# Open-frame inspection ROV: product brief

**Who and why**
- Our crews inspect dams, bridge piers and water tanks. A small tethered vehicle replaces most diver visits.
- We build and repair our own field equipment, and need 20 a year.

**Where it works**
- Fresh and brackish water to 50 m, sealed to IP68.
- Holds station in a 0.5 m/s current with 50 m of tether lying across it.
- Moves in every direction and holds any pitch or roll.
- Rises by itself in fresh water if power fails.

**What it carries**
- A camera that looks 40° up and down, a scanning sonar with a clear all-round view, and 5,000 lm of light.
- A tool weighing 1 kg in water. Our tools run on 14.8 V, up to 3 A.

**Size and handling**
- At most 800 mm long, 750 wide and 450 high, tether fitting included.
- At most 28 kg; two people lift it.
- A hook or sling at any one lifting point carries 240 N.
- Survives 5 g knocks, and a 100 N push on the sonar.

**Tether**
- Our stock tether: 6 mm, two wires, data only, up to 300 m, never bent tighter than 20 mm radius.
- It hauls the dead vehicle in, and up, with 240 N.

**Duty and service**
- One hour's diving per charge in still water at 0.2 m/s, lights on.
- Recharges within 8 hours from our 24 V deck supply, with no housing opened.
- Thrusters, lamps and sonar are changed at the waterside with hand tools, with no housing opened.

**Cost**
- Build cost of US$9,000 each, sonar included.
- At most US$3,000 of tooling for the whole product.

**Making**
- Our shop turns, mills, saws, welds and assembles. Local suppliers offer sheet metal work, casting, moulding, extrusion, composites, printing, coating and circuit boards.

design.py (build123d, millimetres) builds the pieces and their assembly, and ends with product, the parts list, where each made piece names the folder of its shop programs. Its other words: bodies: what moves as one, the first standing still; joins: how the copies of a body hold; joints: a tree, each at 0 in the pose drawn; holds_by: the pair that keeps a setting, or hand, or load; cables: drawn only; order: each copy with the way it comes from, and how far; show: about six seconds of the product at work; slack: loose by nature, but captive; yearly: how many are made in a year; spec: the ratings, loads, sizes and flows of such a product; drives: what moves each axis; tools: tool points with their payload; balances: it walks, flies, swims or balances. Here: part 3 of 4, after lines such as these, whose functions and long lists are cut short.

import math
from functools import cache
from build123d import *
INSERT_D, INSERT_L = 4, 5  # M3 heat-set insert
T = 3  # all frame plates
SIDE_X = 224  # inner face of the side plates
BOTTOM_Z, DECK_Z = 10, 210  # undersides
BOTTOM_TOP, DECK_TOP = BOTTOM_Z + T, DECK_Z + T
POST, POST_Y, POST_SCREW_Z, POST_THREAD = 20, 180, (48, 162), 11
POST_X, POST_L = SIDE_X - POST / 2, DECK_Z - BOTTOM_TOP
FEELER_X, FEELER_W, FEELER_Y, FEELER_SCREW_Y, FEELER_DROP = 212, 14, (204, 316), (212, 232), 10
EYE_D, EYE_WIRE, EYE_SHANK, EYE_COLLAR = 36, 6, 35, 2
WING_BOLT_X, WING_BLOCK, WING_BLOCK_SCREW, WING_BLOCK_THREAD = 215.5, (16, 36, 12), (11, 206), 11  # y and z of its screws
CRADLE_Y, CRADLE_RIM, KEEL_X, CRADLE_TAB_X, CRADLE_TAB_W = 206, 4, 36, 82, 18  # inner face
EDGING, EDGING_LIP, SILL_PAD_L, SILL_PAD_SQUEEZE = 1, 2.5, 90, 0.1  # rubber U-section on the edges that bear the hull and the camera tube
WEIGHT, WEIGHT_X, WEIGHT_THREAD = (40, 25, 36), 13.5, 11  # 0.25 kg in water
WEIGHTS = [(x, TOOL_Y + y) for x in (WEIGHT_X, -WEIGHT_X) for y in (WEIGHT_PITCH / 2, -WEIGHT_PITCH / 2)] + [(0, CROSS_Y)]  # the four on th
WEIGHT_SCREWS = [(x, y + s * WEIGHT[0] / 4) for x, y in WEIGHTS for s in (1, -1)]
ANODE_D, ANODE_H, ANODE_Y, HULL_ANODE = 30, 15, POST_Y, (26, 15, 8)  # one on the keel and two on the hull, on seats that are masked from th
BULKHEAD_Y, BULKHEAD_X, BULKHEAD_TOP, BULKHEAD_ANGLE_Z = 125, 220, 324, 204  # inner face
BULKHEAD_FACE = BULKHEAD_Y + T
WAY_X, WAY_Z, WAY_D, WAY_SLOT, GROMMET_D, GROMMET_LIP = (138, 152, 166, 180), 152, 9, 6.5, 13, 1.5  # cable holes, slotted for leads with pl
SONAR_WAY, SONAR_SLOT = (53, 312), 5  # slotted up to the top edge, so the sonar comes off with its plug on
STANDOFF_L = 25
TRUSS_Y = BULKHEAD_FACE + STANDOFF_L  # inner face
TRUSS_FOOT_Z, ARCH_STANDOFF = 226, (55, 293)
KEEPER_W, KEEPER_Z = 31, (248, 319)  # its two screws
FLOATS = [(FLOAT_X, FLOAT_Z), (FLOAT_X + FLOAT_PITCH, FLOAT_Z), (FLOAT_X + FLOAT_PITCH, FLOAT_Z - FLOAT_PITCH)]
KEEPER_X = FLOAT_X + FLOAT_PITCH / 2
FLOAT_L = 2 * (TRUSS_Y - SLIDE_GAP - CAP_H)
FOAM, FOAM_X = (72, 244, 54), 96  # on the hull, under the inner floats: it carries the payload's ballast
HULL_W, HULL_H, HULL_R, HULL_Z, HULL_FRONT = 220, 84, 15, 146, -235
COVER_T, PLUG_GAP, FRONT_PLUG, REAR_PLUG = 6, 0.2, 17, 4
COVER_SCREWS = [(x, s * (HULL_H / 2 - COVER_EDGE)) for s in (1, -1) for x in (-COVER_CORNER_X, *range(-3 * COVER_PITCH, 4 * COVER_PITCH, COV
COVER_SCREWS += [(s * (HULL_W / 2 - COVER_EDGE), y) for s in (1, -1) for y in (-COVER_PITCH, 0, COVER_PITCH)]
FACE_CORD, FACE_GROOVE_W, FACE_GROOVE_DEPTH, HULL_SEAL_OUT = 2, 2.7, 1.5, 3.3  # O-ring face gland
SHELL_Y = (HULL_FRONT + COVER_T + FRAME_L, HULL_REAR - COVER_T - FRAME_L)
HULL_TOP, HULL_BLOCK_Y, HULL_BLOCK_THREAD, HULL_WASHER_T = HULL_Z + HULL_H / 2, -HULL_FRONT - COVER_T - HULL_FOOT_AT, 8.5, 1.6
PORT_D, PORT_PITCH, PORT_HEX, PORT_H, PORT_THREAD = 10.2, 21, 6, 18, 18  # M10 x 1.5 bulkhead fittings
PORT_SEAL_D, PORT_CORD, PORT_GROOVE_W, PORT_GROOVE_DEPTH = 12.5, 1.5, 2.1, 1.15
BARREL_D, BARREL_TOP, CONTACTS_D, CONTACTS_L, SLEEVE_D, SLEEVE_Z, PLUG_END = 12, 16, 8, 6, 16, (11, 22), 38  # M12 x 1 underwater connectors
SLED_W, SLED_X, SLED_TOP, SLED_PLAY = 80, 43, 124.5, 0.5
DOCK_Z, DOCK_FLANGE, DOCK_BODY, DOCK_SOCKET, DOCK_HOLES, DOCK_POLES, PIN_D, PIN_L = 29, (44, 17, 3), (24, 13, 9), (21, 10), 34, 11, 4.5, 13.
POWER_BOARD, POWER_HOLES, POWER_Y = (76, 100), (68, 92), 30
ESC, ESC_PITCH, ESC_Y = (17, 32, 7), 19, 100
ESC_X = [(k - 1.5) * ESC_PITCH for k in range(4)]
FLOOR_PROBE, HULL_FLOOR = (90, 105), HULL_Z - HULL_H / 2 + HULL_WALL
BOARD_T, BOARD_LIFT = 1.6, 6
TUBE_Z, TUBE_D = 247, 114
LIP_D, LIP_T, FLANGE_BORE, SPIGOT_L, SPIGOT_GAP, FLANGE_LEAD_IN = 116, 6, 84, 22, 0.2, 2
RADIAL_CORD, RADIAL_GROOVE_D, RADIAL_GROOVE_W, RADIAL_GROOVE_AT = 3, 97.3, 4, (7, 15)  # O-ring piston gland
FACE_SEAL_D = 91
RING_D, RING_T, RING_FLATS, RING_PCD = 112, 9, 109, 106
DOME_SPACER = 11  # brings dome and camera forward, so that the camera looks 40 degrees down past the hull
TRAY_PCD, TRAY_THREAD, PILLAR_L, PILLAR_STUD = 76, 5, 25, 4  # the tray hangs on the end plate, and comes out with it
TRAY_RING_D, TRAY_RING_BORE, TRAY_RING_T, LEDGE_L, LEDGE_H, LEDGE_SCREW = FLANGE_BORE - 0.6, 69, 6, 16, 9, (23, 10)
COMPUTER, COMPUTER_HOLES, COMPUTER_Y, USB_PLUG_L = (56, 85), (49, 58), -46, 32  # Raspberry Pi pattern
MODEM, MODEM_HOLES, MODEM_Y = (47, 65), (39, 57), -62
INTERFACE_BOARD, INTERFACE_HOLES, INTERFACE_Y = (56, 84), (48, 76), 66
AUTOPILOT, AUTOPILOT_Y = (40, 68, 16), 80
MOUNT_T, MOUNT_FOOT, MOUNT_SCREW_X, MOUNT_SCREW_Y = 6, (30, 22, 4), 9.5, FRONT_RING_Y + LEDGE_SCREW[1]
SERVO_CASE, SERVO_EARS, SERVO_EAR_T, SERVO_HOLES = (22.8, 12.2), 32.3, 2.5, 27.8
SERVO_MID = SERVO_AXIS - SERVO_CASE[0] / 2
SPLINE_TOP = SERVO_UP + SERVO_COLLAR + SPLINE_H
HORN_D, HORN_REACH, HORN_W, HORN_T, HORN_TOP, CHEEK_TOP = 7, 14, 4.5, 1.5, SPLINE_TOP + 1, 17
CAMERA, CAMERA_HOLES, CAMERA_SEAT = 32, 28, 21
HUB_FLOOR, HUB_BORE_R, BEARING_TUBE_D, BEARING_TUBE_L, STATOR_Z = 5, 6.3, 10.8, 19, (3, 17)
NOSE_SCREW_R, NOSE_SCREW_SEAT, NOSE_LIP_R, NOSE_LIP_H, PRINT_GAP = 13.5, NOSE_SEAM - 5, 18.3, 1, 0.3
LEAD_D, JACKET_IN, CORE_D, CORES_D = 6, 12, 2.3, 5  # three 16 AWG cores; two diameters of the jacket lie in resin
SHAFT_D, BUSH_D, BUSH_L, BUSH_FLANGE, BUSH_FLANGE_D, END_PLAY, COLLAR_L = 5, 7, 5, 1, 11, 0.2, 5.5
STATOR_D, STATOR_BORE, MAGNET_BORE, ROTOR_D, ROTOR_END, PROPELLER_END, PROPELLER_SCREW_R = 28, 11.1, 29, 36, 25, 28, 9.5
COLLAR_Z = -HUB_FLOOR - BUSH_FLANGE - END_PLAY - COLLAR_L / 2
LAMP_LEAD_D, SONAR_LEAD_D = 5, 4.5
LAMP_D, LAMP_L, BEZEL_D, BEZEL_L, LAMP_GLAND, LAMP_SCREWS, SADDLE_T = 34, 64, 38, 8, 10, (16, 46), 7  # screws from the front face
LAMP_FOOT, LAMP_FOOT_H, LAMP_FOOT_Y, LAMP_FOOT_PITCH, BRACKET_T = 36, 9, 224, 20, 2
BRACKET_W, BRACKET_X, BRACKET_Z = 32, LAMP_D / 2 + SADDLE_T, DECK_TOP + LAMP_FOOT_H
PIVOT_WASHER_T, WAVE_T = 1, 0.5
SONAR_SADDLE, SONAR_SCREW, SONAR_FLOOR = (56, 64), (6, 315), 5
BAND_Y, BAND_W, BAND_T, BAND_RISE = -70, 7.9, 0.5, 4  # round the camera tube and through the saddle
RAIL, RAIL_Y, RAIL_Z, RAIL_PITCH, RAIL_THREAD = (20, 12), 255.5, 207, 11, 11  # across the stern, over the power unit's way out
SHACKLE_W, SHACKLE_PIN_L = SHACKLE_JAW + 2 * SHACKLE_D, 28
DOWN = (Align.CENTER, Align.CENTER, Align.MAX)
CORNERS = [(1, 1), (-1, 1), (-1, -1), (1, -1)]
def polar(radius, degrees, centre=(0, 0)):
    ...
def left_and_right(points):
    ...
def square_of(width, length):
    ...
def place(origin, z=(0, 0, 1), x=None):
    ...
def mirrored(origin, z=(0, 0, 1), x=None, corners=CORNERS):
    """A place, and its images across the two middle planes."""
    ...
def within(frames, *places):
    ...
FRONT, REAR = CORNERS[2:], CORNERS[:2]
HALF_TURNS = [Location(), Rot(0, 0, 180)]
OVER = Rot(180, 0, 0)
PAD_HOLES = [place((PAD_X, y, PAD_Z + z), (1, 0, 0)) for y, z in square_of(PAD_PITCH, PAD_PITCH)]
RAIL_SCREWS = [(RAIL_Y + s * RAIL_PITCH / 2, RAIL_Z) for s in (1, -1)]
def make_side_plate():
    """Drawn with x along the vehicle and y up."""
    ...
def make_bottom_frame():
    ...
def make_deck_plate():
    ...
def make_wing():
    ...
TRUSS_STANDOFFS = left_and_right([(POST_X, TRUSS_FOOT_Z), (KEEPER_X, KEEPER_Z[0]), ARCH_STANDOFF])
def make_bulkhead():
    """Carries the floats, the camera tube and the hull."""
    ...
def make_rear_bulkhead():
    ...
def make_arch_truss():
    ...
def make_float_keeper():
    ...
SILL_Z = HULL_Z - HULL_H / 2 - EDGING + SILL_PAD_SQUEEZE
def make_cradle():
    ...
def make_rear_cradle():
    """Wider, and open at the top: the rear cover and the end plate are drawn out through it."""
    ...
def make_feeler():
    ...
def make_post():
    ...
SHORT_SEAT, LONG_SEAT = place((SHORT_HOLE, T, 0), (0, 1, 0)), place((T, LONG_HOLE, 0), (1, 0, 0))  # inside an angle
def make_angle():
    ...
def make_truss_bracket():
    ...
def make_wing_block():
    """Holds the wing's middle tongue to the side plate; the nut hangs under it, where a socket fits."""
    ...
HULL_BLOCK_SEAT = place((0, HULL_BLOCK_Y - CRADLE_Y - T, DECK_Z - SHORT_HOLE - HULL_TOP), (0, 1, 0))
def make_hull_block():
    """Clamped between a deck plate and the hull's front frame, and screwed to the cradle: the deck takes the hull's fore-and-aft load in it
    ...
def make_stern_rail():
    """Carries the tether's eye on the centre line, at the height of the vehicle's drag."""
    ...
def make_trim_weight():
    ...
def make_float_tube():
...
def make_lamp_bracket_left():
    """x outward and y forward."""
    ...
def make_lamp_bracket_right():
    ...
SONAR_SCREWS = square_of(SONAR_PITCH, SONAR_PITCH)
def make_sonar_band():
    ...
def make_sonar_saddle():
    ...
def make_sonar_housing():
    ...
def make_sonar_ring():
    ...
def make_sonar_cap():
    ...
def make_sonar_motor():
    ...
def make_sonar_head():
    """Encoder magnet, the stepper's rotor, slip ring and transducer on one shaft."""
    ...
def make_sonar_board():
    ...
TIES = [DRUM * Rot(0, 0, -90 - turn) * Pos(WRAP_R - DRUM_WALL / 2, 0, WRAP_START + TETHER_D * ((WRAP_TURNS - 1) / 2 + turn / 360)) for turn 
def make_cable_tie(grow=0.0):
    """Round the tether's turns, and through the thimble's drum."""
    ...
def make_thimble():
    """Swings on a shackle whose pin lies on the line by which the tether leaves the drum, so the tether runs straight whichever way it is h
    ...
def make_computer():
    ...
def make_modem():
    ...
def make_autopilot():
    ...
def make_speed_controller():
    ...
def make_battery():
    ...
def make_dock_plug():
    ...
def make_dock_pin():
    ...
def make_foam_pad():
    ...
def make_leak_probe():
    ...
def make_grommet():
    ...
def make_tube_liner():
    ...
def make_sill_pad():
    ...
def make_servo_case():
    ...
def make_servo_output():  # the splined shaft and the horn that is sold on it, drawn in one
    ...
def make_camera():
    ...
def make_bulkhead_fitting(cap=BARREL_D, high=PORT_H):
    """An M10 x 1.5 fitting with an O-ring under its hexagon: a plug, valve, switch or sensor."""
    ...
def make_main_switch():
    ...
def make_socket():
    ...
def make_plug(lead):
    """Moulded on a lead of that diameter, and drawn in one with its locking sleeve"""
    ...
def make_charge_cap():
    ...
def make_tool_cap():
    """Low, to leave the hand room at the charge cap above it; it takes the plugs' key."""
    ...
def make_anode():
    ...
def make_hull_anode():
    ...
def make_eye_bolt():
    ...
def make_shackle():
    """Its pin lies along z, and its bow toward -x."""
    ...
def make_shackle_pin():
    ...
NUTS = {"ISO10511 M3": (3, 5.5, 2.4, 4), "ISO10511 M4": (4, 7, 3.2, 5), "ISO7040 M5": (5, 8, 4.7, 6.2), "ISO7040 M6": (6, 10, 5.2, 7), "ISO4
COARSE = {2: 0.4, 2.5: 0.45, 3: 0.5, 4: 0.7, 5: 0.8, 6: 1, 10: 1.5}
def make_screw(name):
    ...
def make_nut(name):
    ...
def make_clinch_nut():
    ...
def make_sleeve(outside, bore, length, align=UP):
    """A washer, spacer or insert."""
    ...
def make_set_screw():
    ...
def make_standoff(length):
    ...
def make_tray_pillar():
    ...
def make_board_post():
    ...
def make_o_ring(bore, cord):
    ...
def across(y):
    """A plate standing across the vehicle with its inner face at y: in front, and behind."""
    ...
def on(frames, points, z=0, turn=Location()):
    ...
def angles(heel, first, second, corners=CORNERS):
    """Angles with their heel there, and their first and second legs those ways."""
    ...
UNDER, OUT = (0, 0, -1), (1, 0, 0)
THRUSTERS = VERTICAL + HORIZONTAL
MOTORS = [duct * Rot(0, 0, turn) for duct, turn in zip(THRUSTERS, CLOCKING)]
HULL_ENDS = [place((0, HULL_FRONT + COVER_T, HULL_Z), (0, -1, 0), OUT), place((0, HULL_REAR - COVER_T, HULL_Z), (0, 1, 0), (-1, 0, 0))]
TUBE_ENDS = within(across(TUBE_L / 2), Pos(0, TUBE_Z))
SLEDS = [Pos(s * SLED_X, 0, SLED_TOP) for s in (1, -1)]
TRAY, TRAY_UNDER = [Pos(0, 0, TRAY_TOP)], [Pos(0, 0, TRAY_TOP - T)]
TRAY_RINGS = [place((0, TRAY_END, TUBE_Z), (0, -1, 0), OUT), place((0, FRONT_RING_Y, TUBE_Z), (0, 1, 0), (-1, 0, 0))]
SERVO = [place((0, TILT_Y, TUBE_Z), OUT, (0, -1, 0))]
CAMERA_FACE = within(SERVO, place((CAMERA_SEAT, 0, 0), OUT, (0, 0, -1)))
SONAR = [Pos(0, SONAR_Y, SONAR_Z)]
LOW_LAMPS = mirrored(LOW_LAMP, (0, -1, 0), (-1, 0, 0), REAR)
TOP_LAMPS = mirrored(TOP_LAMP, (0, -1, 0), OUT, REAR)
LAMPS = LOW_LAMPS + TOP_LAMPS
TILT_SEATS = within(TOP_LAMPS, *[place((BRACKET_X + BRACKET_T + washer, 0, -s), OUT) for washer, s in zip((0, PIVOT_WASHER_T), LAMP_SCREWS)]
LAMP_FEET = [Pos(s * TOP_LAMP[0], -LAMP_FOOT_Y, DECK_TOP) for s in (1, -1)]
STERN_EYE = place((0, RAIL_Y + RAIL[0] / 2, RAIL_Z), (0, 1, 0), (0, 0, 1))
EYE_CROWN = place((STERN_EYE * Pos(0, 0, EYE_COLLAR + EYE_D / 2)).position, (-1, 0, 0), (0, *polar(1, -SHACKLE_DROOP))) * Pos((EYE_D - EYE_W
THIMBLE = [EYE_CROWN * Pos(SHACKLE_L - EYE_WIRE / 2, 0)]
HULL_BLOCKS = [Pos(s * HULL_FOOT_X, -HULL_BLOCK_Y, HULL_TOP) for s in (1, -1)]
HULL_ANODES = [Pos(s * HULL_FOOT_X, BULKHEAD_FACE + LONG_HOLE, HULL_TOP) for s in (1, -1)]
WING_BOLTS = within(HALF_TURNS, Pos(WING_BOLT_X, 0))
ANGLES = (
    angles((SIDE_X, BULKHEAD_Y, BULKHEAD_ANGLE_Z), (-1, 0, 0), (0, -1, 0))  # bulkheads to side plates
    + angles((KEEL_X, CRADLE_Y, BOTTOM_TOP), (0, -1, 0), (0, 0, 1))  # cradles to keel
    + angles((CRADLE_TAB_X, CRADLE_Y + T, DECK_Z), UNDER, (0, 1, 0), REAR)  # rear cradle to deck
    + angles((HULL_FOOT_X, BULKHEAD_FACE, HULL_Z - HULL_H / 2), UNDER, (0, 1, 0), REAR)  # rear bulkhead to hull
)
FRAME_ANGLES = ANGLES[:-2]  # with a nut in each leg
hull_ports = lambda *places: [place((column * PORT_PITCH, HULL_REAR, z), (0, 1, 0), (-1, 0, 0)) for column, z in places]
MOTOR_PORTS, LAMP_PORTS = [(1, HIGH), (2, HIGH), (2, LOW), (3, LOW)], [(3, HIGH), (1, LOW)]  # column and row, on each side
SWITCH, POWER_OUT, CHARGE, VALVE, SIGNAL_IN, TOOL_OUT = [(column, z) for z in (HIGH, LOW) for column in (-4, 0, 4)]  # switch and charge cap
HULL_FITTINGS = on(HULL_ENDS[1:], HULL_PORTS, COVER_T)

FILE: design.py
TUBE_FITTINGS = on(TUBE_ENDS[1:], END_PORTS, LIP_T + RING_T)
SONAR_IN, VENT, DEPTH, SIGNAL_OUT, POWER_IN, TETHER_IN, TUBE_SPARE = TUBE_FITTINGS
BOARD_POSTS = on(SLEDS, POWER_POSTS) + on(TRAY, COMPUTER_POSTS) + on(TRAY_UNDER, UNDER_POSTS, turn=OVER)
KEEPERS = left_and_right([(KEEPER_X, 0)])

AT = {
    "Side plate": [place((x, 0, 0), OUT, (0, 1, 0)) for x in (SIDE_X, -SIDE_X - T)],
    "Bottom frame": [Pos(0, 0, BOTTOM_Z)],
    "Post": mirrored((POST_X, POST_Y, BOTTOM_TOP), x=OUT),
    "Deck plate": [Rot(0, 0, 90 - 90 * sx) * (Pos(0, 0, DECK_Z) if sx == sy else Pos(0, 0, DECK_TOP) * OVER) for sx, sy in CORNERS],
    "Wing": within(HALF_TURNS, Pos(0, 0, DECK_TOP)),
    "Bulkhead": across(BULKHEAD_Y)[:1],
    "Rear bulkhead": across(BULKHEAD_Y)[1:],
    "Arch truss": across(TRUSS_Y),
    "Float keeper": on(across(TRUSS_Y + T), KEEPERS),
    "Cradle": across(CRADLE_Y)[:1],
    "Rear cradle": across(CRADLE_Y)[1:],
    "Feeler": [Pos(sx * FEELER_X, 0, DECK_Z - FEELER_DROP - T) * Rot(0, 0, 180) for sx in (1, -1)],
    "Angle": ANGLES,
    "Truss bracket": angles((POST_X, TRUSS_Y + T, DECK_TOP), (0, 1, 0), (0, 0, 1)),
    "Wing block": within(HALF_TURNS, Pos(SIDE_X, 0, DECK_TOP)),
    "Hull block": HULL_BLOCKS,
    "Stern rail": [Pos(0, RAIL_Y, RAIL_Z)],
    "Trim weight": [Pos(x, y, BOTTOM_TOP) * Rot(0, 0, 90) for x, y in WEIGHTS],
    "Anode": [Pos(0, ANODE_Y, BOTTOM_TOP)],
    "Hull anode": HULL_ANODES,
    "Eye bolt": [STERN_EYE],
    "Shackle": THIMBLE,
    "Shackle pin": within(THIMBLE, Pos(0, 0, SHACKLE_W / 2)),
    "Shackle locknut": within(THIMBLE, OVER * Pos(0, 0, SHACKLE_W / 2)),
    "Thimble": THIMBLE,
    "Cable tie": within(THIMBLE, *TIES),
    "Grommet": on(across(BULKHEAD_Y), left_and_right([(x, WAY_Z) for x in WAY_X])) + on(across(BULKHEAD_Y)[1:], [SONAR_WAY]),
    "Tube liner": on(across(BULKHEAD_Y), [(0, TUBE_Z)]),
    "Sill pad": on(across(CRADLE_Y)[:1], [(0, SILL_Z)]),
    "Float tube": on(across(0)[:1], left_and_right(FLOATS)),
    "Float cap": on(across(0)[:1], left_and_right(FLOATS), FLOAT_L / 2) + on(across(0)[:1], left_and_right(FLOATS), -FLOAT_L / 2, OVER),
    "Float bedding": on(across(BULKHEAD_Y), left_and_right(FLOATS)),
    "Foam block": [Pos(s * FOAM_X, 0, HULL_Z + HULL_H / 2) for s in (1, -1)],
    "Hull shell": [Pos(0, sum(SHELL_Y) / 2, HULL_Z) * turn * Pos(0, 0, -HULL_H / 2) for turn in (Location(), OVER)],
    "Hull web": [place((-T / 2, sum(SHELL_Y) / 2, HULL_Z), OUT, (0, 1, 0))],
    "Hull frame": HULL_ENDS,
    "Hull seal": within(HULL_ENDS, Pos(0, 0, FACE_CORD / 2 - FACE_GROOVE_DEPTH)),
    "Front cover": HULL_ENDS[:1],
    "Rear cover": HULL_ENDS[1:],
    "Sled": within(SLEDS, Pos(0, 0, -T)),
    "Sled screw": on(SLEDS, SLED_SCREWS, -T, OVER),
    "Pack cage": SLEDS,
    "Cage screw": on(SLEDS, CAGE_SCREWS, -T, OVER),
    "Dock plug": within(SLEDS, DOCK),
    "Dock pin": on(within(SLEDS, DOCK), DOCK_PINS),
    "Dock screw": on(within(SLEDS, DOCK), DOCK_SCREWS, DOCK_FLANGE[2]),
    "Battery": SLEDS,
    "Foam pad": on(HULL_ENDS[:1], left_and_right([(SLED_X, 0)]), -FRONT_PLUG),
    "Power board": within(SLEDS, Pos(0, POWER_Y, BOARD_LIFT)),
    "Speed controller": within(SLEDS, *[Pos(x, ESC_Y) for x in ESC_X]),
    "Thruster socket": hull_ports(*left_and_right(MOTOR_PORTS)),
    "Supply socket": hull_ports(*left_and_right(LAMP_PORTS), POWER_OUT, CHARGE) + [POWER_IN, TETHER_IN, SONAR_IN],
    "Signal socket": hull_ports(SIGNAL_IN) + [SIGNAL_OUT],
    "Tool socket": hull_ports(TOOL_OUT),
    "Thruster plug": hull_ports(*left_and_right(MOTOR_PORTS)),
    "Lamp plug": hull_ports(*left_and_right(LAMP_PORTS)),
    "Supply plug": hull_ports(POWER_OUT) + [POWER_IN, TETHER_IN],
    "Sonar plug": [SONAR_IN],
    "Signal plug": hull_ports(SIGNAL_IN) + [SIGNAL_OUT],
    "Charge cap": hull_ports(CHARGE),
    "Tool cap": hull_ports(TOOL_OUT),
    "Relief valve": hull_ports(VALVE),
    "Blank plug": [TUBE_SPARE],
    "Vent plug": [VENT],
    "Main switch": hull_ports(SWITCH),
    "Depth sensor": [DEPTH],
    "Port seal": within(HULL_FITTINGS + TUBE_FITTINGS, Pos(0, 0, PORT_GROOVE_DEPTH - PORT_CORD / 2)),
    "Penetrator nut": within(HULL_FITTINGS, Pos(0, 0, -COVER_T - REAR_PLUG) * OVER) + within(TUBE_FITTINGS, Pos(0, 0, -RING_T) * OVER),
    "Camera tube": [place((0, 0, TUBE_Z), (0, 1, 0))],
    "Tube flange": TUBE_ENDS,
    "Radial seal": within(TUBE_ENDS, *[Pos(0, 0, -z) for z in RADIAL_GROOVE_AT]),
    "Face seal": within(TUBE_ENDS, Pos(0, 0, LIP_T + FACE_CORD / 2 - FACE_GROOVE_DEPTH)) + within(TUBE_ENDS[:1], Pos(0, 0, LIP_T + DOME_SPACER + FACE_CORD / 2 - FACE_GROOVE_DEPTH)),
    "Dome spacer": within(TUBE_ENDS[:1], Pos(0, 0, LIP_T)),
    "Dome": within(TUBE_ENDS[:1], Pos(0, 0, LIP_T + DOME_SPACER)),
    "Dome ring": within(TUBE_ENDS[:1], Pos(0, 0, LIP_T + DOME_SPACER)),
    "End plate": within(TUBE_ENDS[1:], Pos(0, 0, LIP_T)),
    "Tray": TRAY_UNDER,

    "Tray pillar": on(TRAY_RINGS[:1], TRAY_SCREWS, -PILLAR_L),
    "Tray ring": TRAY_RINGS,
    "Computer": within(TRAY, Pos(0, COMPUTER_Y, BOARD_LIFT)),
    "Autopilot": within(TRAY, Pos(0, AUTOPILOT_Y)),
    "Tether modem": within(TRAY_UNDER, Pos(0, MODEM_Y, -BOARD_LIFT) * Rot(0, 180, 0)),
    "Interface board": within(TRAY_UNDER, Pos(0, INTERFACE_Y, -BOARD_LIFT) * Rot(0, 180, 0)),
    "Leak probe": within(TRAY_RINGS[:1], Pos(0, -TRAY_PCD / 2, TRAY_RING_T)) + [Pos(x, y, HULL_FLOOR) * Rot(0, 0, 90) for x, y in left_and_right([FLOOR_PROBE])],
    "Camera mount": SERVO,
    "Servo case": SERVO,
    "Servo output": SERVO,
    "Camera cradle": SERVO,
    "Camera": CAMERA_FACE,
    "Duct": THRUSTERS,
    "Motor base": MOTORS,
    "Lead potting": MOTORS,
    "Lead tie": within(MOTORS, GRIP),
    "Nose cone": MOTORS,
    "Thruster stator": MOTORS,
    "Thruster rotor": MOTORS,
    "Propeller right": MOTORS[0::2],
    "Propeller left": MOTORS[1::2],
    "Shaft bush": within(MOTORS, Pos(0, 0, BEARING_TUBE_L), Pos(0, 0, -HUB_FLOOR) * OVER),
    "Shaft collar": within(MOTORS, Pos(0, 0, COLLAR_Z)),
    "Collar screw": within(MOTORS, SET_SCREW),
    "Propeller screw": on(MOTORS, PROPELLER_SCREWS, PROPELLER_END),
    "Nose screw": on(MOTORS, NOSE_SCREWS, NOSE_SCREW_SEAT, OVER),
    "Arm screw": within(THRUSTERS, *ARM_SCREWS),
    "Insert": within(THRUSTERS, *PAD_HOLES) + on(across(BULKHEAD_Y)[:1], left_and_right([SONAR_SCREW])),
    "Pad screw": within(within(THRUSTERS, *PAD_HOLES), Pos(0, 0, T)),
    "Lamp body": LAMPS,
    "Lamp reflector": LAMPS,
    "Lamp LED": LAMPS,
    "Lamp window": LAMPS,
    "Lamp saddle": LAMPS,
    "Lamp foot": LAMP_FEET,
    "Lamp bracket right": within(LAMP_FEET[:1], Pos(0, 0, LAMP_FOOT_H)),
    "Lamp bracket left": within(LAMP_FEET[1:], Pos(0, 0, LAMP_FOOT_H) * Rot(0, 0, 180)),
    "Pivot washer": within(TOP_LAMPS, place((BRACKET_X + BRACKET_T, 0, -LAMP_SCREWS[1]), OUT)),
    "Wave washer": TILT_SEATS,
    "Lamp screw": within(LOW_LAMPS, *[place((BRACKET_X + T, 0, -s), OUT) for s in LAMP_SCREWS]) + within(TILT_SEATS, Pos(0, 0, WAVE_T)),
    "Foot screw": on(LAMP_FEET, FOOT_SCREWS, LAMP_FOOT_H + BRACKET_T),
    "Small locknut": on(LAMP_FEET, FOOT_SCREWS, -T, OVER),
    "Sonar saddle": SONAR,
    "Sonar band": [place((0, BAND_Y, TUBE_Z), (0, -1, 0), OUT)],
    "Sonar housing": SONAR,
    "Sonar ring": SONAR,
    "Sonar cap": SONAR,
    "Sonar motor": SONAR,
    "Sonar head": SONAR,
    "Sonar board": SONAR,
    "Sonar screw": on(SONAR, SONAR_SCREWS, -SONAR_FLOOR, OVER),
    "Saddle screw": on(across(BULKHEAD_FACE)[:1], left_and_right([SONAR_SCREW])),
    "Truss standoff": on(across(BULKHEAD_FACE), TRUSS_STANDOFFS),
    "Keeper standoff": on(across(BULKHEAD_FACE), left_and_right([(KEEPER_X, KEEPER_Z[1])])),
    "Bulkhead screw": on(across(BULKHEAD_Y), TRUSS_STANDOFFS + left_and_right([(KEEPER_X, KEEPER_Z[1])]), turn=OVER),
    "Arch screw": on(across(TRUSS_Y + T), left_and_right([ARCH_STANDOFF])) + on(across(TRUSS_Y + 2 * T), left_and_right([(KEEPER_X, KEEPER_Z[1])])),
    "Truss screw": on(across(TRUSS_Y + 2 * T), left_and_right([(KEEPER_X, KEEPER_Z[0])])) + on(across(TRUSS_Y + 2 * T), left_and_right([(POST_X, TRUSS_FOOT_Z)])),
    "Post screw": mirrored((POST_X, POST_Y, BOTTOM_Z), UNDER) + [p for z in POST_SCREW_Z for p in mirrored((SIDE_X + T, POST_Y, z), OUT)],
    "Weight screw": [place((x, y, BOTTOM_Z), UNDER) for x, y in WEIGHT_SCREWS],
    "Anode screw": [place((0, ANODE_Y, BOTTOM_Z), UNDER)],
    "Deck screw": mirrored((POST_X, POST_Y, DECK_TOP + T)),
    "Angle screw": within(within(ANGLES, SHORT_SEAT) + within(FRAME_ANGLES, LONG_SEAT), Pos(0, 0, -2 * T) * OVER),
    "Angle nut": within(ANGLES, SHORT_SEAT) + within(FRAME_ANGLES, LONG_SEAT),
    "Hull screw": within(ANGLES[-2:], LONG_SEAT),
    "Bow washer": within(HULL_BLOCKS, Pos(0, 0, DECK_TOP - HULL_TOP)),
    "Bow screw": within(HULL_BLOCKS, Pos(0, 0, DECK_TOP + HULL_WASHER_T - HULL_TOP)),
    "Cradle screw": within(HULL_BLOCKS, HULL_BLOCK_SEAT * Pos(0, 0, T)),
    "Hull anode screw": within(HULL_ANODES, Pos(0, 0, HULL_ANODE[2])),
    "Rail screw": [p for y, z in RAIL_SCREWS for p in mirrored((SIDE_X + T, y, z), OUT, corners=REAR)],
    "Block screw": mirrored((SIDE_X + T, *WING_BLOCK_SCREW), OUT),
    "Feeler spacer": [p for y in FEELER_SCREW_Y for p in mirrored((FEELER_X, y, DECK_Z), UNDER, corners=FRONT)],
    "Feeler screw": [p for y in FEELER_SCREW_Y for p in mirrored((FEELER_X, y, DECK_TOP + T), corners=FRONT)],
    "Wing screw": [p for y in FEELER_SCREW_Y for p in mirrored((FEELER_X, y, DECK_TOP + T), corners=REAR)],
    "Tongue locknut": [p for y in FEELER_SCREW_Y for z, end in ((DECK_Z - FEELER_DROP - T, FRONT), (DECK_Z, REAR)) for p in mirrored((FEELER_X, y, z), UNDER, corners=end)],
    "Block bolt": within(WING_BOLTS, Pos(0, 0, DECK_TOP + T)),
    "Block locknut": within(WING_BOLTS, Pos(0, 0, DECK_TOP - WING_BLOCK[2]) * OVER),
    "Eye locknut": [STERN_EYE * Pos(0, 0, -RAIL[0]) * OVER],
    "Cover screw": on(HULL_ENDS, COVER_SCREWS, COVER_T),
    "Ring screw": on(TUBE_ENDS[1:], RING_SCREWS, LIP_T + RING_T),
    "Dome screw": on(TUBE_ENDS[:1], RING_SCREWS, LIP_T + DOME_SPACER + RING_T),
    "Tray ring screw": on(TRAY_RINGS[:1], TRAY_SCREWS, TRAY_RING_T),
    "Tray screw": on(TRAY, LEDGE_SCREWS),
    "Mount screw": on(TRAY, MOUNT_SCREWS, MOUNT_FOOT[2]),
    "Servo screw": on(SERVO, [(SERVO_MID + s * SERVO_HOLES / 2, 0) for s in (1, -1)], SERVO_EAR_T),
    "Spline screw": within(SERVO, Pos(0, 0, CHEEK_TOP)),
    "Camera screw": on(CAMERA_FACE, square_of(CAMERA_HOLES, CAMERA_HOLES), BOARD_T),
    "Board post": BOARD_POSTS,
    "Board screw": within(BOARD_POSTS, Pos(0, 0, BOARD_LIFT + BOARD_T)),
}

STANDARD = {
    "Collar screw": "ISO4026 M3x3", "Propeller screw": "ISO7380 M3x8", "Nose screw": "TAPPING 2.9x13", "Arm screw": "TAPPING 2.9x9.5", "Pad screw": "ISO7380 M3x8",
    "Lamp screw": "ISO7380 M3x16", "Foot screw": "ISO7380 M3x35", "Rail screw": "ISO7380 M4x12", "Sonar screw": "ISO4762 M3x10", "Saddle screw": "ISO7380 M3x8",
    "Bulkhead screw": "ISO7380 M3x8", "Arch screw": "ISO7380 M3x8", "Truss screw": "ISO7380 M3x12", "Post screw": "ISO7380 M5x12", "Weight screw": "ISO7380 M5x12",
    "Deck screw": "ISO7380 M5x16", "Angle screw": "ISO7380 M4x8", "Hull screw": "ISO7380 M4x10", "Block screw": "ISO7380 M4x12", "Feeler screw": "ISO7380 M4x25",
    "Wing screw": "ISO7380 M4x12", "Cover screw": "ISO7380 M3x12", "Ring screw": "ISO4762 M3x14", "Tray ring screw": "ISO7380 M3x12", "Tray screw": "TAPPING 2.9x9.5",
    "Mount screw": "TAPPING 2.9x13", "Servo screw": "TAPPING 2.2x8", "Spline screw": "ISO4762 M2x6", "Camera screw": "TAPPING 2.2x6.5", "Board screw": "ISO7380 M2.5x5",
    "Small locknut": "ISO10511 M3", "Angle nut": "CLINCH M4", "Tongue locknut": "ISO10511 M4", "Port seal": "ORING 11x1.5",
    "Eye locknut": "ISO7040 M6", "Penetrator nut": "ISO4035 M10", "Insert": "INSERT M3x5", "Radial seal": "ORING 97x3", "Face seal": "ORING 89x2",
    "Cage screw": "TAPPING 2.9x9.5", "Dock screw": "TAPPING 2.9x9.5", "Wave washer": "DIN137 M3", "Sled screw": "ISO7380 M3x8", "Anode screw": "ISO7380 M5x12",
    "Bow screw": "ISO7380 M4x35", "Cradle screw": "ISO7380 M4x10", "Hull anode screw": "ISO7380 M4x16", "Shackle locknut": "ISO7040 M5",
    "Dome screw": "ISO4762 M3x25", "Block bolt": "ISO7380 M6x25", "Block locknut": "ISO7040 M6",
}


def lay(name, piece=None):
    """All copies of a piece in their places; screws and nuts are built from their standard's name."""
    piece = piece or (make_nut if STANDARD[name] in NUTS else make_screw)(STANDARD[name])
    return [spot * piece for spot in AT[name]]


if __name__ == "__main__":
    assembly = Compound(children=[
        *lay("Side plate", make_side_plate()),  # Side plate
        *lay("Bottom frame", make_bottom_frame()),  # Bottom frame
        *lay("Post", make_post()),  # Post
        *lay("Deck plate", make_deck_plate()),  # Deck plate
        *lay("Wing", make_wing()),  # Wing
        *lay("Bulkhead", make_bulkhead()),  # Bulkhead
        *lay("Rear bulkhead", make_rear_bulkhead()),  # Rear bulkhead
        *lay("Arch truss", make_arch_truss()),  # Arch truss
        *lay("Float keeper", make_float_keeper()),  # Float keeper
        *lay("Cradle", make_cradle()),  # Cradle
        *lay("Rear cradle", make_rear_cradle()),  # Rear cradle
        *lay("Feeler", make_feeler()),  # Feeler
        *lay("Angle", make_angle()),  # Angle
        *lay("Truss bracket", make_truss_bracket()),  # Truss bracket
        *lay("Wing block", make_wing_block()),  # Wing block
        *lay("Hull block", make_hull_block()),  # Hull block
        *lay("Stern rail", make_stern_rail()),  # Stern rail
        *lay("Trim weight", make_trim_weight()),  # Trim weight
        *lay("Anode", make_anode()),  # Anode
        *lay("Hull anode", make_hull_anode()),  # Hull anode
        *lay("Eye bolt", make_eye_bolt()),  # Eye bolt
        *lay("Shackle", make_shackle()),  # Shackle
        *lay("Shackle pin", make_shackle_pin()),  # Shackle pin
        *lay("Shackle locknut"),  # Shackle locknut
        *lay("Thimble", make_thimble()),  # Thimble
        *lay("Cable tie", make_cable_tie()),  # Cable tie
        *lay("Grommet", make_grommet()),  # Grommet
        *lay("Tube liner", make_tube_liner()),  # Tube liner
        *lay("Sill pad", make_sill_pad()),  # Sill pad
        *lay("Float tube", make_float_tube()),  # Float tube
        *lay("Float cap", make_float_cap()),  # Float cap
        *lay("Float bedding", make_float_bedding()),  # Float bedding
        *lay("Foam block", make_foam_block()),  # Foam block
        *lay("Hull shell", make_hull_shell()),  # Hull shell
        *lay("Hull web", make_hull_web()),  # Hull web
        *lay("Hull frame", make_hull_frame()),  # Hull frame
        *lay("Hull seal", make_hull_seal()),  # Hull seal
        *lay("Front cover", make_front_cover()),  # Front cover
        *lay("Rear cover", make_rear_cover()),  # Rear cover
        *lay("Sled", make_sled()),  # Sled
        *lay("Sled screw"),  # Sled screw
        *lay("Pack cage", make_pack_cage()),  # Pack cage
        *lay("Cage screw"),  # Cage screw
        *lay("Dock plug", make_dock_plug()),  # Dock plug
        *lay("Dock pin", make_dock_pin()),  # Dock pin
        *lay("Dock screw"),  # Dock screw
        *lay("Battery", make_battery()),  # Battery
        *lay("Foam pad", make_foam_pad()),  # Foam pad
        *lay("Power board", make_power_board()),  # Power board
        *lay("Speed controller", make_speed_controller()),  # Speed controller
        *lay("Thruster socket", make_socket()),  # Thruster socket
        *lay("Supply socket", make_socket()),  # Supply socket
        *lay("Signal socket", make_socket()),  # Signal socket
        *lay("Tool socket", make_socket()),  # Tool socket
        *lay("Thruster plug", make_plug(LEAD_D)),  # Thruster plug
        *lay("Lamp plug", make_plug(LAMP_LEAD_D)),  # Lamp plug
        *lay("Supply plug", make_plug(LEAD_D)),  # Supply plug
        *lay("Sonar plug", make_plug(SONAR_LEAD_D)),  # Sonar plug
        *lay("Signal plug", make_plug(LEAD_D)),  # Signal plug
        *lay("Charge cap", make_charge_cap()),  # Charge cap
        *lay("Tool cap", make_tool_cap()),  # Tool cap
        *lay("Relief valve", make_bulkhead_fitting(cap=14, high=20)),  # Relief valve
        *lay("Blank plug", make_bulkhead_fitting(high=PORT_HEX)),  # Blank plug
        *lay("Vent plug", make_bulkhead_fitting(cap=13)),  # Vent plug
        *lay("Main switch", make_main_switch()),  # Main switch
        *lay("Depth sensor", make_bulkhead_fitting(cap=10)),  # Depth sensor
        *lay("Port seal", make_o_ring(PORT_SEAL_D - PORT_CORD, PORT_CORD)),  # Port seal
        *lay("Penetrator nut"),  # Penetrator nut
        *lay("Camera tube", make_camera_tube()),  # Camera tube
        *lay("Tube flange", make_tube_flange()),  # Tube flange
        *lay("Radial seal", make_o_ring(97, RADIAL_CORD)),  # Radial seal
        *lay("Face seal", make_o_ring(FACE_SEAL_D - FACE_CORD, FACE_CORD)),  # Face seal
        *lay("Dome", make_dome()),  # Dome
        *lay("Dome spacer", make_dome_spacer()),  # Dome spacer
        *lay("Dome ring", make_dome_ring()),  # Dome ring
        *lay("End plate", make_end_plate()),  # End plate
        *lay("Tray", make_tray()),  # Tray
        *lay("Tray pillar", make_tray_pillar()),  # Tray pillar
        *lay("Tray ring", make_tray_ring()),  # Tray ring
        *lay("Computer", make_computer()),  # Computer
        *lay("Autopilot", make_autopilot()),  # Autopilot
        *lay("Tether modem", make_modem()),  # Tether modem
        *lay("Interface board", make_interface_board()),  # Interface board
        *lay("Leak probe", make_leak_probe()),  # Leak probe
        *lay("Camera mount", make_camera_mount()),  # Camera mount
        *lay("Servo case", make_servo_case()),  # Servo case
        *lay("Servo output", make_servo_output()),  # Servo output
        *lay("Camera cradle", make_camera_cradle()),  # Camera cradle
        *lay("Camera", make_camera()),  # Camera
        *lay("Duct", make_duct()),  # Duct
        *lay("Motor base", make_motor_base()),  # Motor base
        *lay("Lead potting", make_lead_potting()),  # Lead potting
        *lay("Lead tie", make_lead_tie()),  # Lead tie
        *lay("Nose cone", make_nose_cone()),  # Nose cone
        *lay("Thruster stator", make_thruster_stator()),  # Thruster stator
        *lay("Thruster rotor", make_thruster_rotor()),  # Thruster rotor
        *lay("Propeller right", make_propeller_right()),  # Propeller right
        *lay("Propeller left", make_propeller_left()),  # Propeller left
        *lay("Shaft bush", make_bush()),  # Shaft bush
        *lay("Shaft collar", make_collar()),  # Shaft collar
        *lay("Collar screw", make_set_screw()),  # Collar screw
        *lay("Propeller screw"),  # Propeller screw
        *lay("Nose screw"),  # Nose screw
        *lay("Arm screw"),  # Arm screw
        *lay("Insert", make_sleeve(INSERT_D, 3, INSERT_L, DOWN)),  # Insert
        *lay("Pad screw"),  # Pad screw
        *lay("Lamp body", make_lamp_body()),  # Lamp body
        *lay("Lamp reflector", make_lamp_reflector()),  # Lamp reflector
        *lay("Lamp LED", make_lamp_led()),  # Lamp LED
        *lay("Lamp window", make_lamp_window()),  # Lamp window
        *lay("Lamp saddle", make_lamp_saddle()),  # Lamp saddle
        *lay("Lamp foot", make_lamp_foot()),  # Lamp foot
        *lay("Lamp bracket right", make_lamp_bracket_right()),  # Lamp bracket right
        *lay("Lamp bracket left", make_lamp_bracket_left()),  # Lamp bracket left
        *lay("Pivot washer", make_sleeve(14, 3.2, PIVOT_WASHER_T)),  # Pivot washer
        *lay("Wave washer", make_sleeve(7, 3.2, WAVE_T)),  # Wave washer
        *lay("Lamp screw"),  # Lamp screw
        *lay("Foot screw"),  # Foot screw
        *lay("Small locknut"),  # Small locknut
        *lay("Sonar saddle", make_sonar_saddle()),  # Sonar saddle
        *lay("Sonar band", make_sonar_band()),  # Sonar band
        *lay("Sonar housing", make_sonar_housing()),  # Sonar housing
        *lay("Sonar ring", make_sonar_ring()),  # Sonar ring
        *lay("Sonar cap", make_sonar_cap()),  # Sonar cap
        *lay("Sonar motor", make_sonar_motor()),  # Sonar motor
        *lay("Sonar head", make_sonar_head()),  # Sonar head
        *lay("Sonar board", make_sonar_board()),  # Sonar board
        *lay("Sonar screw"),  # Sonar screw
        *lay("Saddle screw"),  # Saddle screw
        *lay("Truss standoff", make_standoff(STANDOFF_L)),  # Truss standoff
        *lay("Keeper standoff", make_standoff(STANDOFF_L + T)),  # Keeper standoff
        *lay("Bulkhead screw"),  # Bulkhead screw
        *lay("Arch screw"),  # Arch screw
        *lay("Truss screw"),  # Truss screw
        *lay("Post screw"),  # Post screw
        *lay("Weight screw"),  # Weight screw
        *lay("Anode screw"),  # Anode screw
        *lay("Deck screw"),  # Deck screw
        *lay("Angle screw"),  # Angle screw
        *lay("Angle nut", make_clinch_nut()),  # Angle nut
        *lay("Hull screw"),  # Hull screw
        *lay("Bow washer", make_sleeve(12, 4.3, HULL_WASHER_T)),  # Bow washer
        *lay("Bow screw"),  # Bow screw
        *lay("Cradle screw"),  # Cradle screw
        *lay("Hull anode screw"),  # Hull anode screw
        *lay("Rail screw"),  # Rail screw
        *lay("Block screw"),  # Block screw
        *lay("Feeler spacer", make_sleeve(8, 4.3, FEELER_DROP)),  # Feeler spacer
        *lay("Feeler screw"),  # Feeler screw
        *lay("Wing screw"),  # Wing screw
        *lay("Tongue locknut"),  # Tongue locknut
        *lay("Block bolt"),  # Block bolt
        *lay("Block locknut"),  # Block locknut
        *lay("Eye locknut"),  # Eye locknut
        *lay("Cover screw"),  # Cover screw
        *lay("Ring screw"),  # Ring screw
        *lay("Dome screw"),  # Dome screw
        *lay("Tray ring screw"),  # Tray ring screw
        *lay("Tray screw"),  # Tray screw
        *lay("Mount screw"),  # Mount screw
        *lay("Servo screw"),  # Servo screw
        *lay("Spline screw"),  # Spline screw
        *lay("Camera screw"),  # Camera screw
        *lay("Board post", make_board_post()),  # Board post
        *lay("Board screw"),  # Board screw
    ])


# ======== Pieces

BARE, BRIGHT, BLACK, BLACK_PA, WHITE_PA, STAINLESS = "aluminium", "anodised aluminium", "#17191d anodised", "#16181c plastic", "white plastic", "stainless steel"
SHEET, PLATE, PROFILE = "aluminium 5052-H32", "aluminium 6061-T6", "aluminium 6063-T6"
MADE = [
    (PLATE, BRIGHT, ["Side plate", "Bottom frame", "Deck plate", "Wing", "Bulkhead", "Rear bulkhead", "Arch truss", "Float keeper", "Cradle", "Rear cradle", "Feeler", "Wing block", "Stern rail"]),
    (PLATE, BARE, ["Sled", "Tray"]),
    (SHEET, BRIGHT, ["Lamp bracket left", "Lamp bracket right"]),
    (PROFILE, BRIGHT, ["Angle", "Truss bracket"]),
    (PROFILE, "#16263a anodised", ["Float tube"]),
    (SHEET, BLACK, ["Hull shell", "Hull web"]),
    ("foam", "black foam", ["Foam block"]),
    (PLATE, BLACK, ["Post", "Hull block", "Hull frame", "Front cover", "Rear cover", "Tube flange", "Dome spacer", "Dome ring", "End plate"]),
    ("stainless steel 316", STAINLESS, ["Trim weight"]),
    ("ABS", "#141c28 plastic", ["Float cap"]),
    ("acrylic", "clear", ["Camera tube"]),
    ("PA12", BLACK_PA, ["Duct", "Motor base", "Nose cone", "Sonar saddle", "Thimble", "Tray ring", "Camera mount", "Camera cradle", "Pack cage"]),
    ("PA12", "#1c4f9c plastic", ["Propeller right", "Propeller left"]),
    ("PA12", WHITE_PA, ["Lamp saddle", "Lamp foot"]),
    ("FR4", "green plastic", ["Power board", "Interface board"]),
]


def thread(d, start, end, male=False, pitch=None):
    return {"male": male, "d": d, "pitch": pitch or COARSE[d], "from": list(start), "to": list(end)}


def bought(name, material, finish, grams, *threads, **more):
    return {"bought": name, "material": material, "finish": finish, "grams": grams, **({"threads": list(threads)} if threads else {}), **more}


def standoff(length):
    return bought(f"brass hexagon pillar M3 x {length}, tapped at both ends", "brass", "brass", round(0.19 * length, 1), thread(3, (0, 0, 0), (0, 0, 8)), thread(3, (0, 0, length), (0, 0, length - 8)))


def socket(poles):
    barrel = thread(BARREL_D, (0, 0, BARREL_TOP), (0, 0, PORT_HEX), male=True, pitch=1)
    return bought(f"underwater bulkhead socket M10 x 1.5 with O-ring, keyed, {poles}, 30 bar", "aluminium", "#b3262a paint", 11, M10, barrel)


def plug(name, grams=10):
    sleeve = thread(BARREL_D, (0, 0, SLEEVE_Z[0]), (0, 0, BARREL_TOP), pitch=1)
    return bought(f"underwater {name}, with O-rings and locking sleeve M12 x 1, 30 bar", "polyurethane and acetal", "black plastic", grams, sleeve)


MOTOR = "flooded brushless outrunner motor 2814, 9 teeth, 12 magnets, potted, 16 V 390 W"
LAMP = "subsea LED lamp 10 to 48 V 15 W, 1500 lm"
SCANNER = "mechanical scanning sonar 750 kHz with stepper motor, 11 to 25 V 5 W"
TILTER = "micro servo with metal gears, 4.8 V, 0.18 N m, 13 g"
DOCK_PLUG = "panel plug XT120 (2+4), two poles of 120 A and four signal pins"  # the signal pins, which bring out the thermistor, aren't drawn
U_SECTION = "EPDM edge trim, U-section 3.5 x 5 for 3 mm plate, cut to length"
M10 = thread(10, (0, 0, -1), (0, 0, -PORT_THREAD), male=True)
PIECES = {name: {"folder": name.lower().replace(" ", "_"), "material": material, "finish": finish} for material, finish, names in MADE for name in names}
PIECES |= {name: {"bought": size, "material": "stainless steel 316", "finish": STAINLESS} for name, size in STANDARD.items()}
PIECES |= {
    "Insert": {"bought": STANDARD["Insert"]},
    "Radial seal": {"bought": STANDARD["Radial seal"], "material": "rubber NBR"},
    "Face seal": {"bought": STANDARD["Face seal"], "material": "rubber NBR"},
    "Port seal": {"bought": STANDARD["Port seal"], "material": "rubber NBR"},
    "Grommet": bought("split rubber grommet, bore 6.2, for a hole of 9 in 3 mm plate", "rubber EPDM", "black rubber", 0.5),
    "Leak probe": bought("self-adhesive sponge leak probe", "foam", "#2a6fb5 foam", 0.2),
    "Foam pad": bought("self-adhesive closed-cell EPDM foam pad 50 x 30 x 17", "foam", "black foam", 3.5),
    "Cable tie": bought("cable tie 3.6 x 140, nylon, 180 N", "pa66", "black plastic", 0.71, flexible=True),
    "Lead tie": bought("cable tie 2.5 x 100, nylon, 80 N", "pa66", "black plastic", 0.15, flexible=True),
    "Tube liner": bought(f"{U_SECTION}, 315", "rubber EPDM", "black rubber", 3.7),
    "Sill pad": bought(f"{U_SECTION}, {SILL_PAD_L}", "rubber EPDM", "black rubber", 1.1),
    "Shackle": bought("D-shackle 5 mm, bolt type, stainless, working load 2 kN", "stainless steel 316", STAINLESS, 11),
    "Shackle pin": bought("bolt of a 5 mm D-shackle, stainless", "stainless steel 316", STAINLESS, 6, thread(5, (0, 0, 2 - SHACKLE_W), (0, 0, -SHACKLE_PIN_L), male=True)),
    "Bow washer": bought("thick washer DIN 7349 M4, 4.3 x 12 x 1.6, stainless", "stainless steel 316", STAINLESS, 1.2),
    "Sonar band": bought("polyester-coated stainless band with ball lock, 7.9 x 520, 1100 N", "stainless steel 316", "black paint", 9, flexible=True),
    "Hull seal": bought("O-ring 155 x 2, NBR 70 Shore A", "rubber NBR", "black rubber", 2),
    "Thruster stator": bought(MOTOR, "electrical steel and copper in epoxy", "copper", 52),
    "Thruster rotor": bought(MOTOR, "stainless steel 316", "#20242a paint", 72, *[thread(3, (x, y, ROTOR_END), (x, y, ROTOR_END - 4.8)) for x, y in PROPELLER_SCREWS]),
    "Shaft bush": bought("flanged plain bush 5 x 7 x 5, flange 11, underwater grade, takes up 0.1% of water", "PPS with solid lubricant", "dark grey plastic", 0.25),
    "Float bedding": bought("marine polyurethane sealant", "polyurethane", "black rubber", 0.9),
    "Lead potting": bought("two-part epoxy potting resin", "epoxy resin", "black plastic", 4.7),
    "Anode": bought("zinc button anode 30 x 15 with M5 insert", "zinc", "zinc", 65, thread(5, (0, 0, 0), (0, 0, WEIGHT_THREAD))),
    "Hull anode": bought("zinc block anode 26 x 15 x 8 with a hole for M4", "zinc", "zinc", 21),
    "Shaft collar": bought("shaft collar 5 x 11 x 5.5 for an M3 set screw", "stainless steel 316", STAINLESS, 3, thread(3, (*polar(5.5, 225), 0), (*polar(SHAFT_D / 2, 225), 0))),
    "Lamp body": bought(LAMP, "aluminium", BLACK, 92, *[thread(3, (LAMP_D / 2, 0, -s), (LAMP_D / 2 - 8, 0, -s)) for s in LAMP_SCREWS]),
    "Lamp reflector": bought(LAMP, "aluminium", "white paint", 6),
    "Lamp LED": bought(LAMP, "silicone", "#f2d23c plastic", 1),
    "Lamp window": bought(LAMP, "acrylic", "clear", 4),
    "Sonar housing": bought(SCANNER, "aluminium", BLACK, 130, *[thread(3, (x, y, 0), (x, y, 6.5)) for x, y in SONAR_SCREWS]),
    "Sonar ring": bought(SCANNER, "aluminium", "#2a6fb5 paint", 110),
    "Sonar cap": bought(SCANNER, "polyurethane, oil-filled", BLACK_PA, 90),
    "Sonar motor": bought(SCANNER, "electrical steel and copper", "dark grey paint", 105),
    "Sonar head": bought(SCANNER, "piezo ceramic on stainless steel", "brass", 60),
    "Sonar board": bought(SCANNER, "FR4", "green plastic", 15),
    "Servo case": bought(TILTER, "pa6, glass-filled", "black plastic", 11.5),
    "Servo output": bought(TILTER, "brass", "brass", 1.9, thread(2, (0, 0, SPLINE_TOP), (0, 0, SPLINE_TOP - 5))),
    "Camera": bought("low-light USB camera module 1080p with M12 lens, 5 V 1 W", "FR4", "black plastic", 17),
    "Dome": bought("optical dome port, 4 inch series", "acrylic", "clear", 70),
    "Computer": bought("single-board computer Raspberry Pi 4, 5 V 6 W", "FR4", "green plastic", 46),
    "Autopilot": bought("autopilot with inertial unit and compass, 5 V 2 W", "ABS", "dark grey plastic", 35),
    "Tether modem": bought("two-wire Ethernet tether modem, 7 to 28 V 2.5 W", "FR4", "#1c4f9c plastic", 35),
    "Speed controller": bought("reversible brushless speed controller 7 to 26 V 30 A", "FR4", "#1c4f9c plastic", 16),
    "Battery": bought("hard-case lithium polymer battery pack 4S 14.8 V 10 Ah 25C with XT120 (2+4) socket, 120 A fuse, balancing protection board and 10k thermistor", "lithium polymer", "#2f62b0 plastic", 840),
    "Dock plug": bought(DOCK_PLUG, "pa66", "yellow plastic", 4.8),
    "Dock pin": bought(DOCK_PLUG, "brass", "gold", 2),
    "Thruster socket": socket("3 poles 30 A"),
    "Supply socket": socket("4 poles 10 A"),
    "Signal socket": socket("17 poles 1 A"),
    "Tool socket": socket("2 poles 10 A"),  # the deck supply's plug, with 4 poles, doesn't fit it
    "Thruster plug": plug("plug, 3 poles 30 A, moulded on a 6 mm lead"),
    "Lamp plug": plug("plug, 4 poles 10 A, moulded on a 5 mm lead"),

    "Supply plug": plug("plug, 4 poles 10 A, moulded on a 6 mm lead"),
    "Sonar plug": plug("plug, 4 poles 10 A, potted on a 4.5 mm lead"),
    "Signal plug": plug("plug, 17 poles 1 A, moulded on a 6 mm lead"),
    "Charge cap": plug("pressure cap with a fluted grip", 6),
    "Tool cap": plug("pressure cap with a hexagon", 3),
    "Relief valve": bought("pressure relief valve M10 x 1.5 with O-rings, opens at 0.7 bar inside, takes a vacuum test hose", "aluminium", "#2a6fb5 paint", 12, M10),
    "Blank plug": bought("blank plug M10 x 1.5 with O-ring", "aluminium", "#17191d paint", 7, M10),
    "Vent plug": bought("vacuum test and vent plug M10 x 1.5 with O-rings", "aluminium", "#2a6fb5 paint", 12, M10),
    "Main switch": bought("sealed rotary switch M10 x 1.5 with O-rings, 26 V 5 A", "aluminium", "#2a6fb5 paint", 17, M10),
    "Depth sensor": bought("pressure sensor 30 bar, I2C, M10 x 1.5 with O-ring", "aluminium", "#b3262a paint", 12, M10),
    "Eye bolt": bought("collar eye bolt M6 x 35, eye 24, stainless", "stainless steel 316", STAINLESS, 30, thread(6, (0, 0, -2), (0, 0, -EYE_SHANK), male=True)),
    "Pivot washer": bought("washer 3.2 x 14 x 1, bronze", "phosphor bronze", "copper", 1.3),
    "Feeler spacer": bought("aluminium round spacer M4 x 10, plain, outside 8", "aluminium", BARE, 1),
    "Truss standoff": standoff(STANDOFF_L),
    "Keeper standoff": standoff(STANDOFF_L + T),
    "Tray pillar": bought(f"male-female hexagon pillar M3 x {PILLAR_L} + {PILLAR_STUD}, brass", "brass", "brass", 5.2, thread(3, (0, 0, -0.5), (0, 0, -PILLAR_STUD), male=True), thread(3, (0, 0, PILLAR_L), (0, 0, PILLAR_L - 8))),
    "Board post": bought("male-female hexagon standoff M2.5 x 6 + 6, 5 across flats, brass", "brass", "brass", 1.15, thread(2.5, (0, 0, -0.7), (0, 0, -6), male=True), thread(2.5, (0, 0, BOARD_LIFT), (0, 0, 1.5))),
}

# ======== Order of assembly


def some(name, *numbers):
    """Names of copies, counted from 0; all of them if none is given."""
    return [f"{name}-{k + 1}" for k in numbers or range(len(AT[name]))]


def share(name, k, each):
    return some(name, *range(k * each, (k + 1) * each))


def spot(copy):
    name, _, number = copy.rpartition("-")
    return AT[name][int(number) - 1]


def way(location, sign=1):
    return tuple(round(sign * v, 4) + 0.0 for v in location.z_axis.direction)


def put(copies, towards=None, travel=40):
    return [{"put": copies, **({"from": list(towards), "travel": travel} if towards else {})}]


def axially(copies, travel=20, sign=1):
    """Each copy comes in along its own axis; those that come the same way share a step."""
    ways = dict.fromkeys(way(spot(c), sign) for c in copies)
    return [step for w in ways for step in put([c for c in copies if way(spot(c), sign) == w], w, travel)]


def group(name, steps, towards=None, travel=60):
    return [{"group": name, "steps": steps}, *put(["@" + name], towards, travel)]


def propeller(k):
    return some("Propeller left" if k % 2 else "Propeller right", k // 2)


def thruster(k, towards, travel):
    aft, ahead = way(MOTORS[k]), way(MOTORS[k], -1)
    motor = put(some("Motor base", k)) + axially(share("Shaft bush", k, 2), 25) + put(some("Thruster stator", k) + some("Thruster rotor", k), aft)
    motor += put(some("Shaft collar", k), ahead) + axially(some("Collar screw", k), 45)
    motor += [{"put": some("Lead tie", k), "in_place": "tied"}, {"put": some("Lead potting", k), "in_place": "poured"}]  # nose end up, once the tails are spliced
    motor += put(propeller(k), aft) + axially(share("Propeller screw", k, 2)) + put(some("Nose cone", k), ahead) + axially(share("Nose screw", k, 2), 35)
    steps = put(some("Duct", k)) + axially(share("Insert", k, 4)) + group(f"motor {k + 1}", motor, ahead) + axially(share("Arm screw", k, 4))
    return group(f"thruster {k + 1}", steps, towards, travel) + axially(share("Pad screw", k, 4), 12)


def lamp(k):
    return [c for name in ("Lamp body", "Lamp reflector", "Lamp LED", "Lamp window") for c in some(name, k)]


def board(name, k, posts):
    return axially(share("Board post", posts, 4)) + axially(some(name, k)) + axially(share("Board screw", posts, 4))


def sled(k):
    cage = put(some("Pack cage", k)) + put(some("Dock plug", k) + share("Dock pin", k, 2), AHEAD, 160) + axially(share("Dock screw", k, 2), 160)
    steps = put(some("Sled", k)) + group(f"cage {k + 1}", cage, ABOVE) + axially(share("Cage screw", k, 4)) + board("Power board", k, k) + axially(share("Speed controller", k, 4))
    return group(f"sled {k + 1}", steps, AHEAD, 30) + axially(share("Sled screw", k, 2))


def fittings(in_hull):
    """The ports of the rear cover, or of the end plate."""
    here = lambda *names: [copy for name in names for copy in some(name) if (spot(copy).position.Z < DECK_Z) == in_hull]
    bodies = here("Thruster socket", "Supply socket", "Signal socket", "Tool socket", "Relief valve", "Blank plug", "Vent plug", "Main switch", "Depth sensor")
    return axially(here("Port seal")) + axially(bodies, 25) + axially(here("Penetrator nut"))


def angle_nuts(k):
    return some("Angle nut", k, *[k + len(ANGLES)] * (k < len(FRAME_ANGLES)))


def fitted_angle(k, towards):
    """An angle, with its nuts pressed in, is screwed on by its short leg."""
    steps = put(some("Angle", k)) + axially(angle_nuts(k), 1.5)
    return group(f"angle {k + 1}", steps, towards, 30) + axially(some("Angle screw", k), 12)


def second_legs(*numbers):
    return axially(some("Angle screw", *[k + len(ANGLES) for k in numbers]), 12)


ABOVE, BELOW, AHEAD, ASTERN = (0, 0, 1), (0, 0, -1), (0, -1, 0), (0, 1, 0)
SIDES = [(1, 0, 0), (-1, 0, 0)]
BULKHEADS = some("Bulkhead") + some("Rear bulkhead")
SONAR_UNIT = [c for name in ("Sonar housing", "Sonar ring", "Sonar cap", "Sonar motor", "Sonar head", "Sonar board") for c in some(name)]
PLUGS = [c for name in ("Thruster plug", "Lamp plug", "Supply plug", "Sonar plug", "Signal plug", "Charge cap", "Tool cap") for c in some(name)]

camera = put(some("Camera mount")) + put(some("Servo case") + some("Servo output"), OUT) + axially(some("Servo screw"))
camera += axially(some("Camera cradle"), 45) + axially(some("Spline screw")) + axially(some("Camera")) + axially(some("Camera screw"), 30)
tray = put(some("Tray")) + put(some("Tray ring", 1), AHEAD) + axially(some("Tray screw", 2, 3), 15)
tray += board("Computer", 0, 2) + board("Tether modem", 0, 3) + board("Interface board", 0, 4) + axially(some("Autopilot"))
tray += group("camera", camera, AHEAD) + axially(some("Mount screw"), 12)
electronics = put(some("End plate")) + fittings(False) + axially(some("Tray pillar")) + put(some("Tray ring", 0), AHEAD) + axially(some("Tray ring screw"), 12) + put(some("Leak probe", 0), AHEAD)
electronics += group("tray", tray, AHEAD, 30) + axially(some("Tray screw", 0, 1), 15)
flange = lambda k: put(some("Tube flange", k)) + axially(share("Radial seal", k, 2), 30, -1) + axially(some("Face seal", k))
dome_end = flange(0) + axially(some("Dome spacer"), 30) + axially(some("Face seal", 2)) + axially(some("Dome"), 30) + axially(some("Dome ring"), 60) + axially(some("Dome screw"))
sonar = put(SONAR_UNIT) + put(some("Sonar saddle"), BELOW) + axially(some("Sonar screw"), 35) + axially(some("Insert", 32, 33))


def bulkhead(k, numbers):
    steps = put([BULKHEADS[k]]) + axially(some("Tube liner", k) + some("Grommet", *range(8 * k, 8 + 9 * k)))
    steps += axially(share("Truss standoff", k, 6) + share("Keeper standoff", k, 2)) + axially(share("Bulkhead screw", k, 8))
    return steps + [step for number, side in zip(numbers, SIDES) for step in fitted_angle(number, side)]


def side_group(k, corners):
    """A side plate with its wing and thrusters; the wing's bolt and nut are tightened here, in the open."""
    inside = SIDES[1 - k]
    steps = put(some("Side plate", k)) + put(some("Wing block", k), inside) + axially(some("Block screw", *corners)) + put(some("Wing", k), SIDES[k])
    steps += axially(some("Block bolt", k), 35) + axially(some("Block locknut", k))
    steps += [step for corner in corners for step in thruster(corner, ABOVE, 120)]
    return group(f"side {k + 1}", steps, SIDES[k]) + second_legs(*corners)


# The core: hull, camera tube and floats between the bulkheads
ORDER = put(some("Hull shell", 0)) + put(some("Hull web"), ABOVE, 80) + put(some("Hull shell", 1), ABOVE) + axially(some("Hull frame")) + put(some("Foam block"), ABOVE)
ORDER += group("rear bulkhead", bulkhead(1, (0, 1)), ASTERN) + fitted_angle(10, BELOW) + fitted_angle(11, BELOW) + axially(some("Hull screw"), 12)
ORDER += axially(some("Hull anode")) + axially(some("Hull anode screw")) + group("front bulkhead", bulkhead(0, (3, 2)), AHEAD, 120)
for k in range(len(AT["Float tube"])):
    ORDER += group(f"float {k + 1}", put(some("Float tube", k)) + axially(some("Float cap", k, k + len(AT["Float tube"]))), AHEAD, 320)
ORDER += [{"put": some("Float bedding"), "in_place": "poured"}] + put(some("Camera tube"), ASTERN, 320) + group("rear flange", flange(1), ASTERN) + group("dome end", dome_end, AHEAD, 80)
ORDER += axially(some("Arch truss"), 70) + axially(some("Arch screw", 0, 1, 2, 3)) + axially(some("Float keeper")) + axially(some("Arch screw", 4, 5, 6, 7) + share("Truss screw", 0, 4))

# The frame round it
keel = put(some("Bottom frame")) + put(some("Post"), ABOVE) + axially(share("Post screw", 0, 4)) + put(some("Trim weight") + some("Anode"), ABOVE) + axially(some("Weight screw") + some("Anode screw"))
for k in range(4, 8):
    keel += fitted_angle(k, ABOVE)
ORDER += side_group(0, (0, 3)) + side_group(1, (1, 2)) + group("keel", keel, BELOW, 220) + axially(some("Post screw", *range(4, 12)))
for k in range(2):
    ORDER += put(some("Lamp saddle", k), SIDES[k]) + put(lamp(k), SIDES[k]) + axially(share("Lamp screw", k, 2), 18)
for k, towards in enumerate((ASTERN, ASTERN, AHEAD, AHEAD), 4):
    ORDER += thruster(k, towards, 140)
ORDER += group("rear cradle", put(some("Rear cradle")) + fitted_angle(8, ASTERN) + fitted_angle(9, ASTERN), ASTERN)
ORDER += group("cradle", put(some("Cradle")) + put(some("Sill pad"), ABOVE, 10), AHEAD) + second_legs(4, 5, 6, 7) + put(some("Hull block"), ABOVE) + axially(some("Cradle screw"), 12)
for k, (deck, hand) in enumerate(((3, "right"), (2, "left"))):
    steps = put(some("Deck plate", deck)) + put(some("Lamp foot", k), ABOVE) + put(some(f"Lamp bracket {hand}"), ABOVE) + axially(share("Foot screw", k, 2), 40) + axially(share("Small locknut", k, 2), 30)
    steps += put(some("Lamp saddle", k + 2), ABOVE) + put(lamp(k + 2), SIDES[1 - k]) + axially(some("Pivot washer", k)) + axially(share("Wave washer", k, 2)) + axially(share("Lamp screw", k + 2, 2))
    ORDER += group(f"lamp deck {hand}", steps, AHEAD, 130)
ORDER += put(some("Deck plate", 0, 1), ASTERN, 130) + second_legs(8, 9) + axially(some("Bow washer")) + axially(some("Bow screw"), 40)
ORDER += put(some("Truss bracket"), ABOVE, 120) + axially(some("Deck screw")) + axially(share("Truss screw", 1, 4), 14)
ORDER += axially(some("Feeler screw") + some("Wing screw"), 28) + axially(some("Feeler spacer")) + put(some("Feeler"), BELOW, 15) + axially(some("Tongue locknut"), 12)
ORDER += group("sonar", sonar, ABOVE) + axially(some("Saddle screw"), 45) + [{"put": some("Sonar band"), "in_place": "tied"}]

# What comes out again for service. The power unit passes under the stern rail; for the electronics the rail's four screws come out, and for the camera tube the rear truss comes off too
ORDER += [{"put": some("Leak probe", 1, 2), "path": [[0, 0, 25], [0, 130, 0]]}]
ORDER += axially(some("Hull seal"), 10) + group("power unit", put(some("Rear cover")) + fittings(True) + sled(0) + sled(1), ASTERN, 440) + axially(share("Cover screw", 1, len(COVER_SCREWS)))
ORDER += group("electronics", electronics, ASTERN, 380) + axially(some("Ring screw")) + axially(PLUGS)
ORDER += put(some("Battery"), AHEAD, 220) + group("front cover", put(some("Front cover")) + put(some("Foam pad"), ASTERN), AHEAD) + axially(share("Cover screw", 0, len(COVER_SCREWS)))  # the packs are charged in place
ORDER += group("stern rail", put(some("Stern rail")) + axially(some("Eye bolt"), 45) + axially(some("Eye locknut")), ASTERN) + axially(some("Rail screw"))
hooking = {"at": list(EYE_CROWN.position), "axis": list(EYE_CROWN.y_axis.direction), "angle": 90}
ORDER += [put(some("Shackle"), SIDES[1])[0] | {"turn": hooking}] + put(some("Thimble"), ASTERN) + axially(some("Shackle pin"), SHACKLE_PIN_L + 5) + axially(some("Shackle locknut"))
ORDER += [{"put": some("Cable tie"), "in_place": "tied"}]
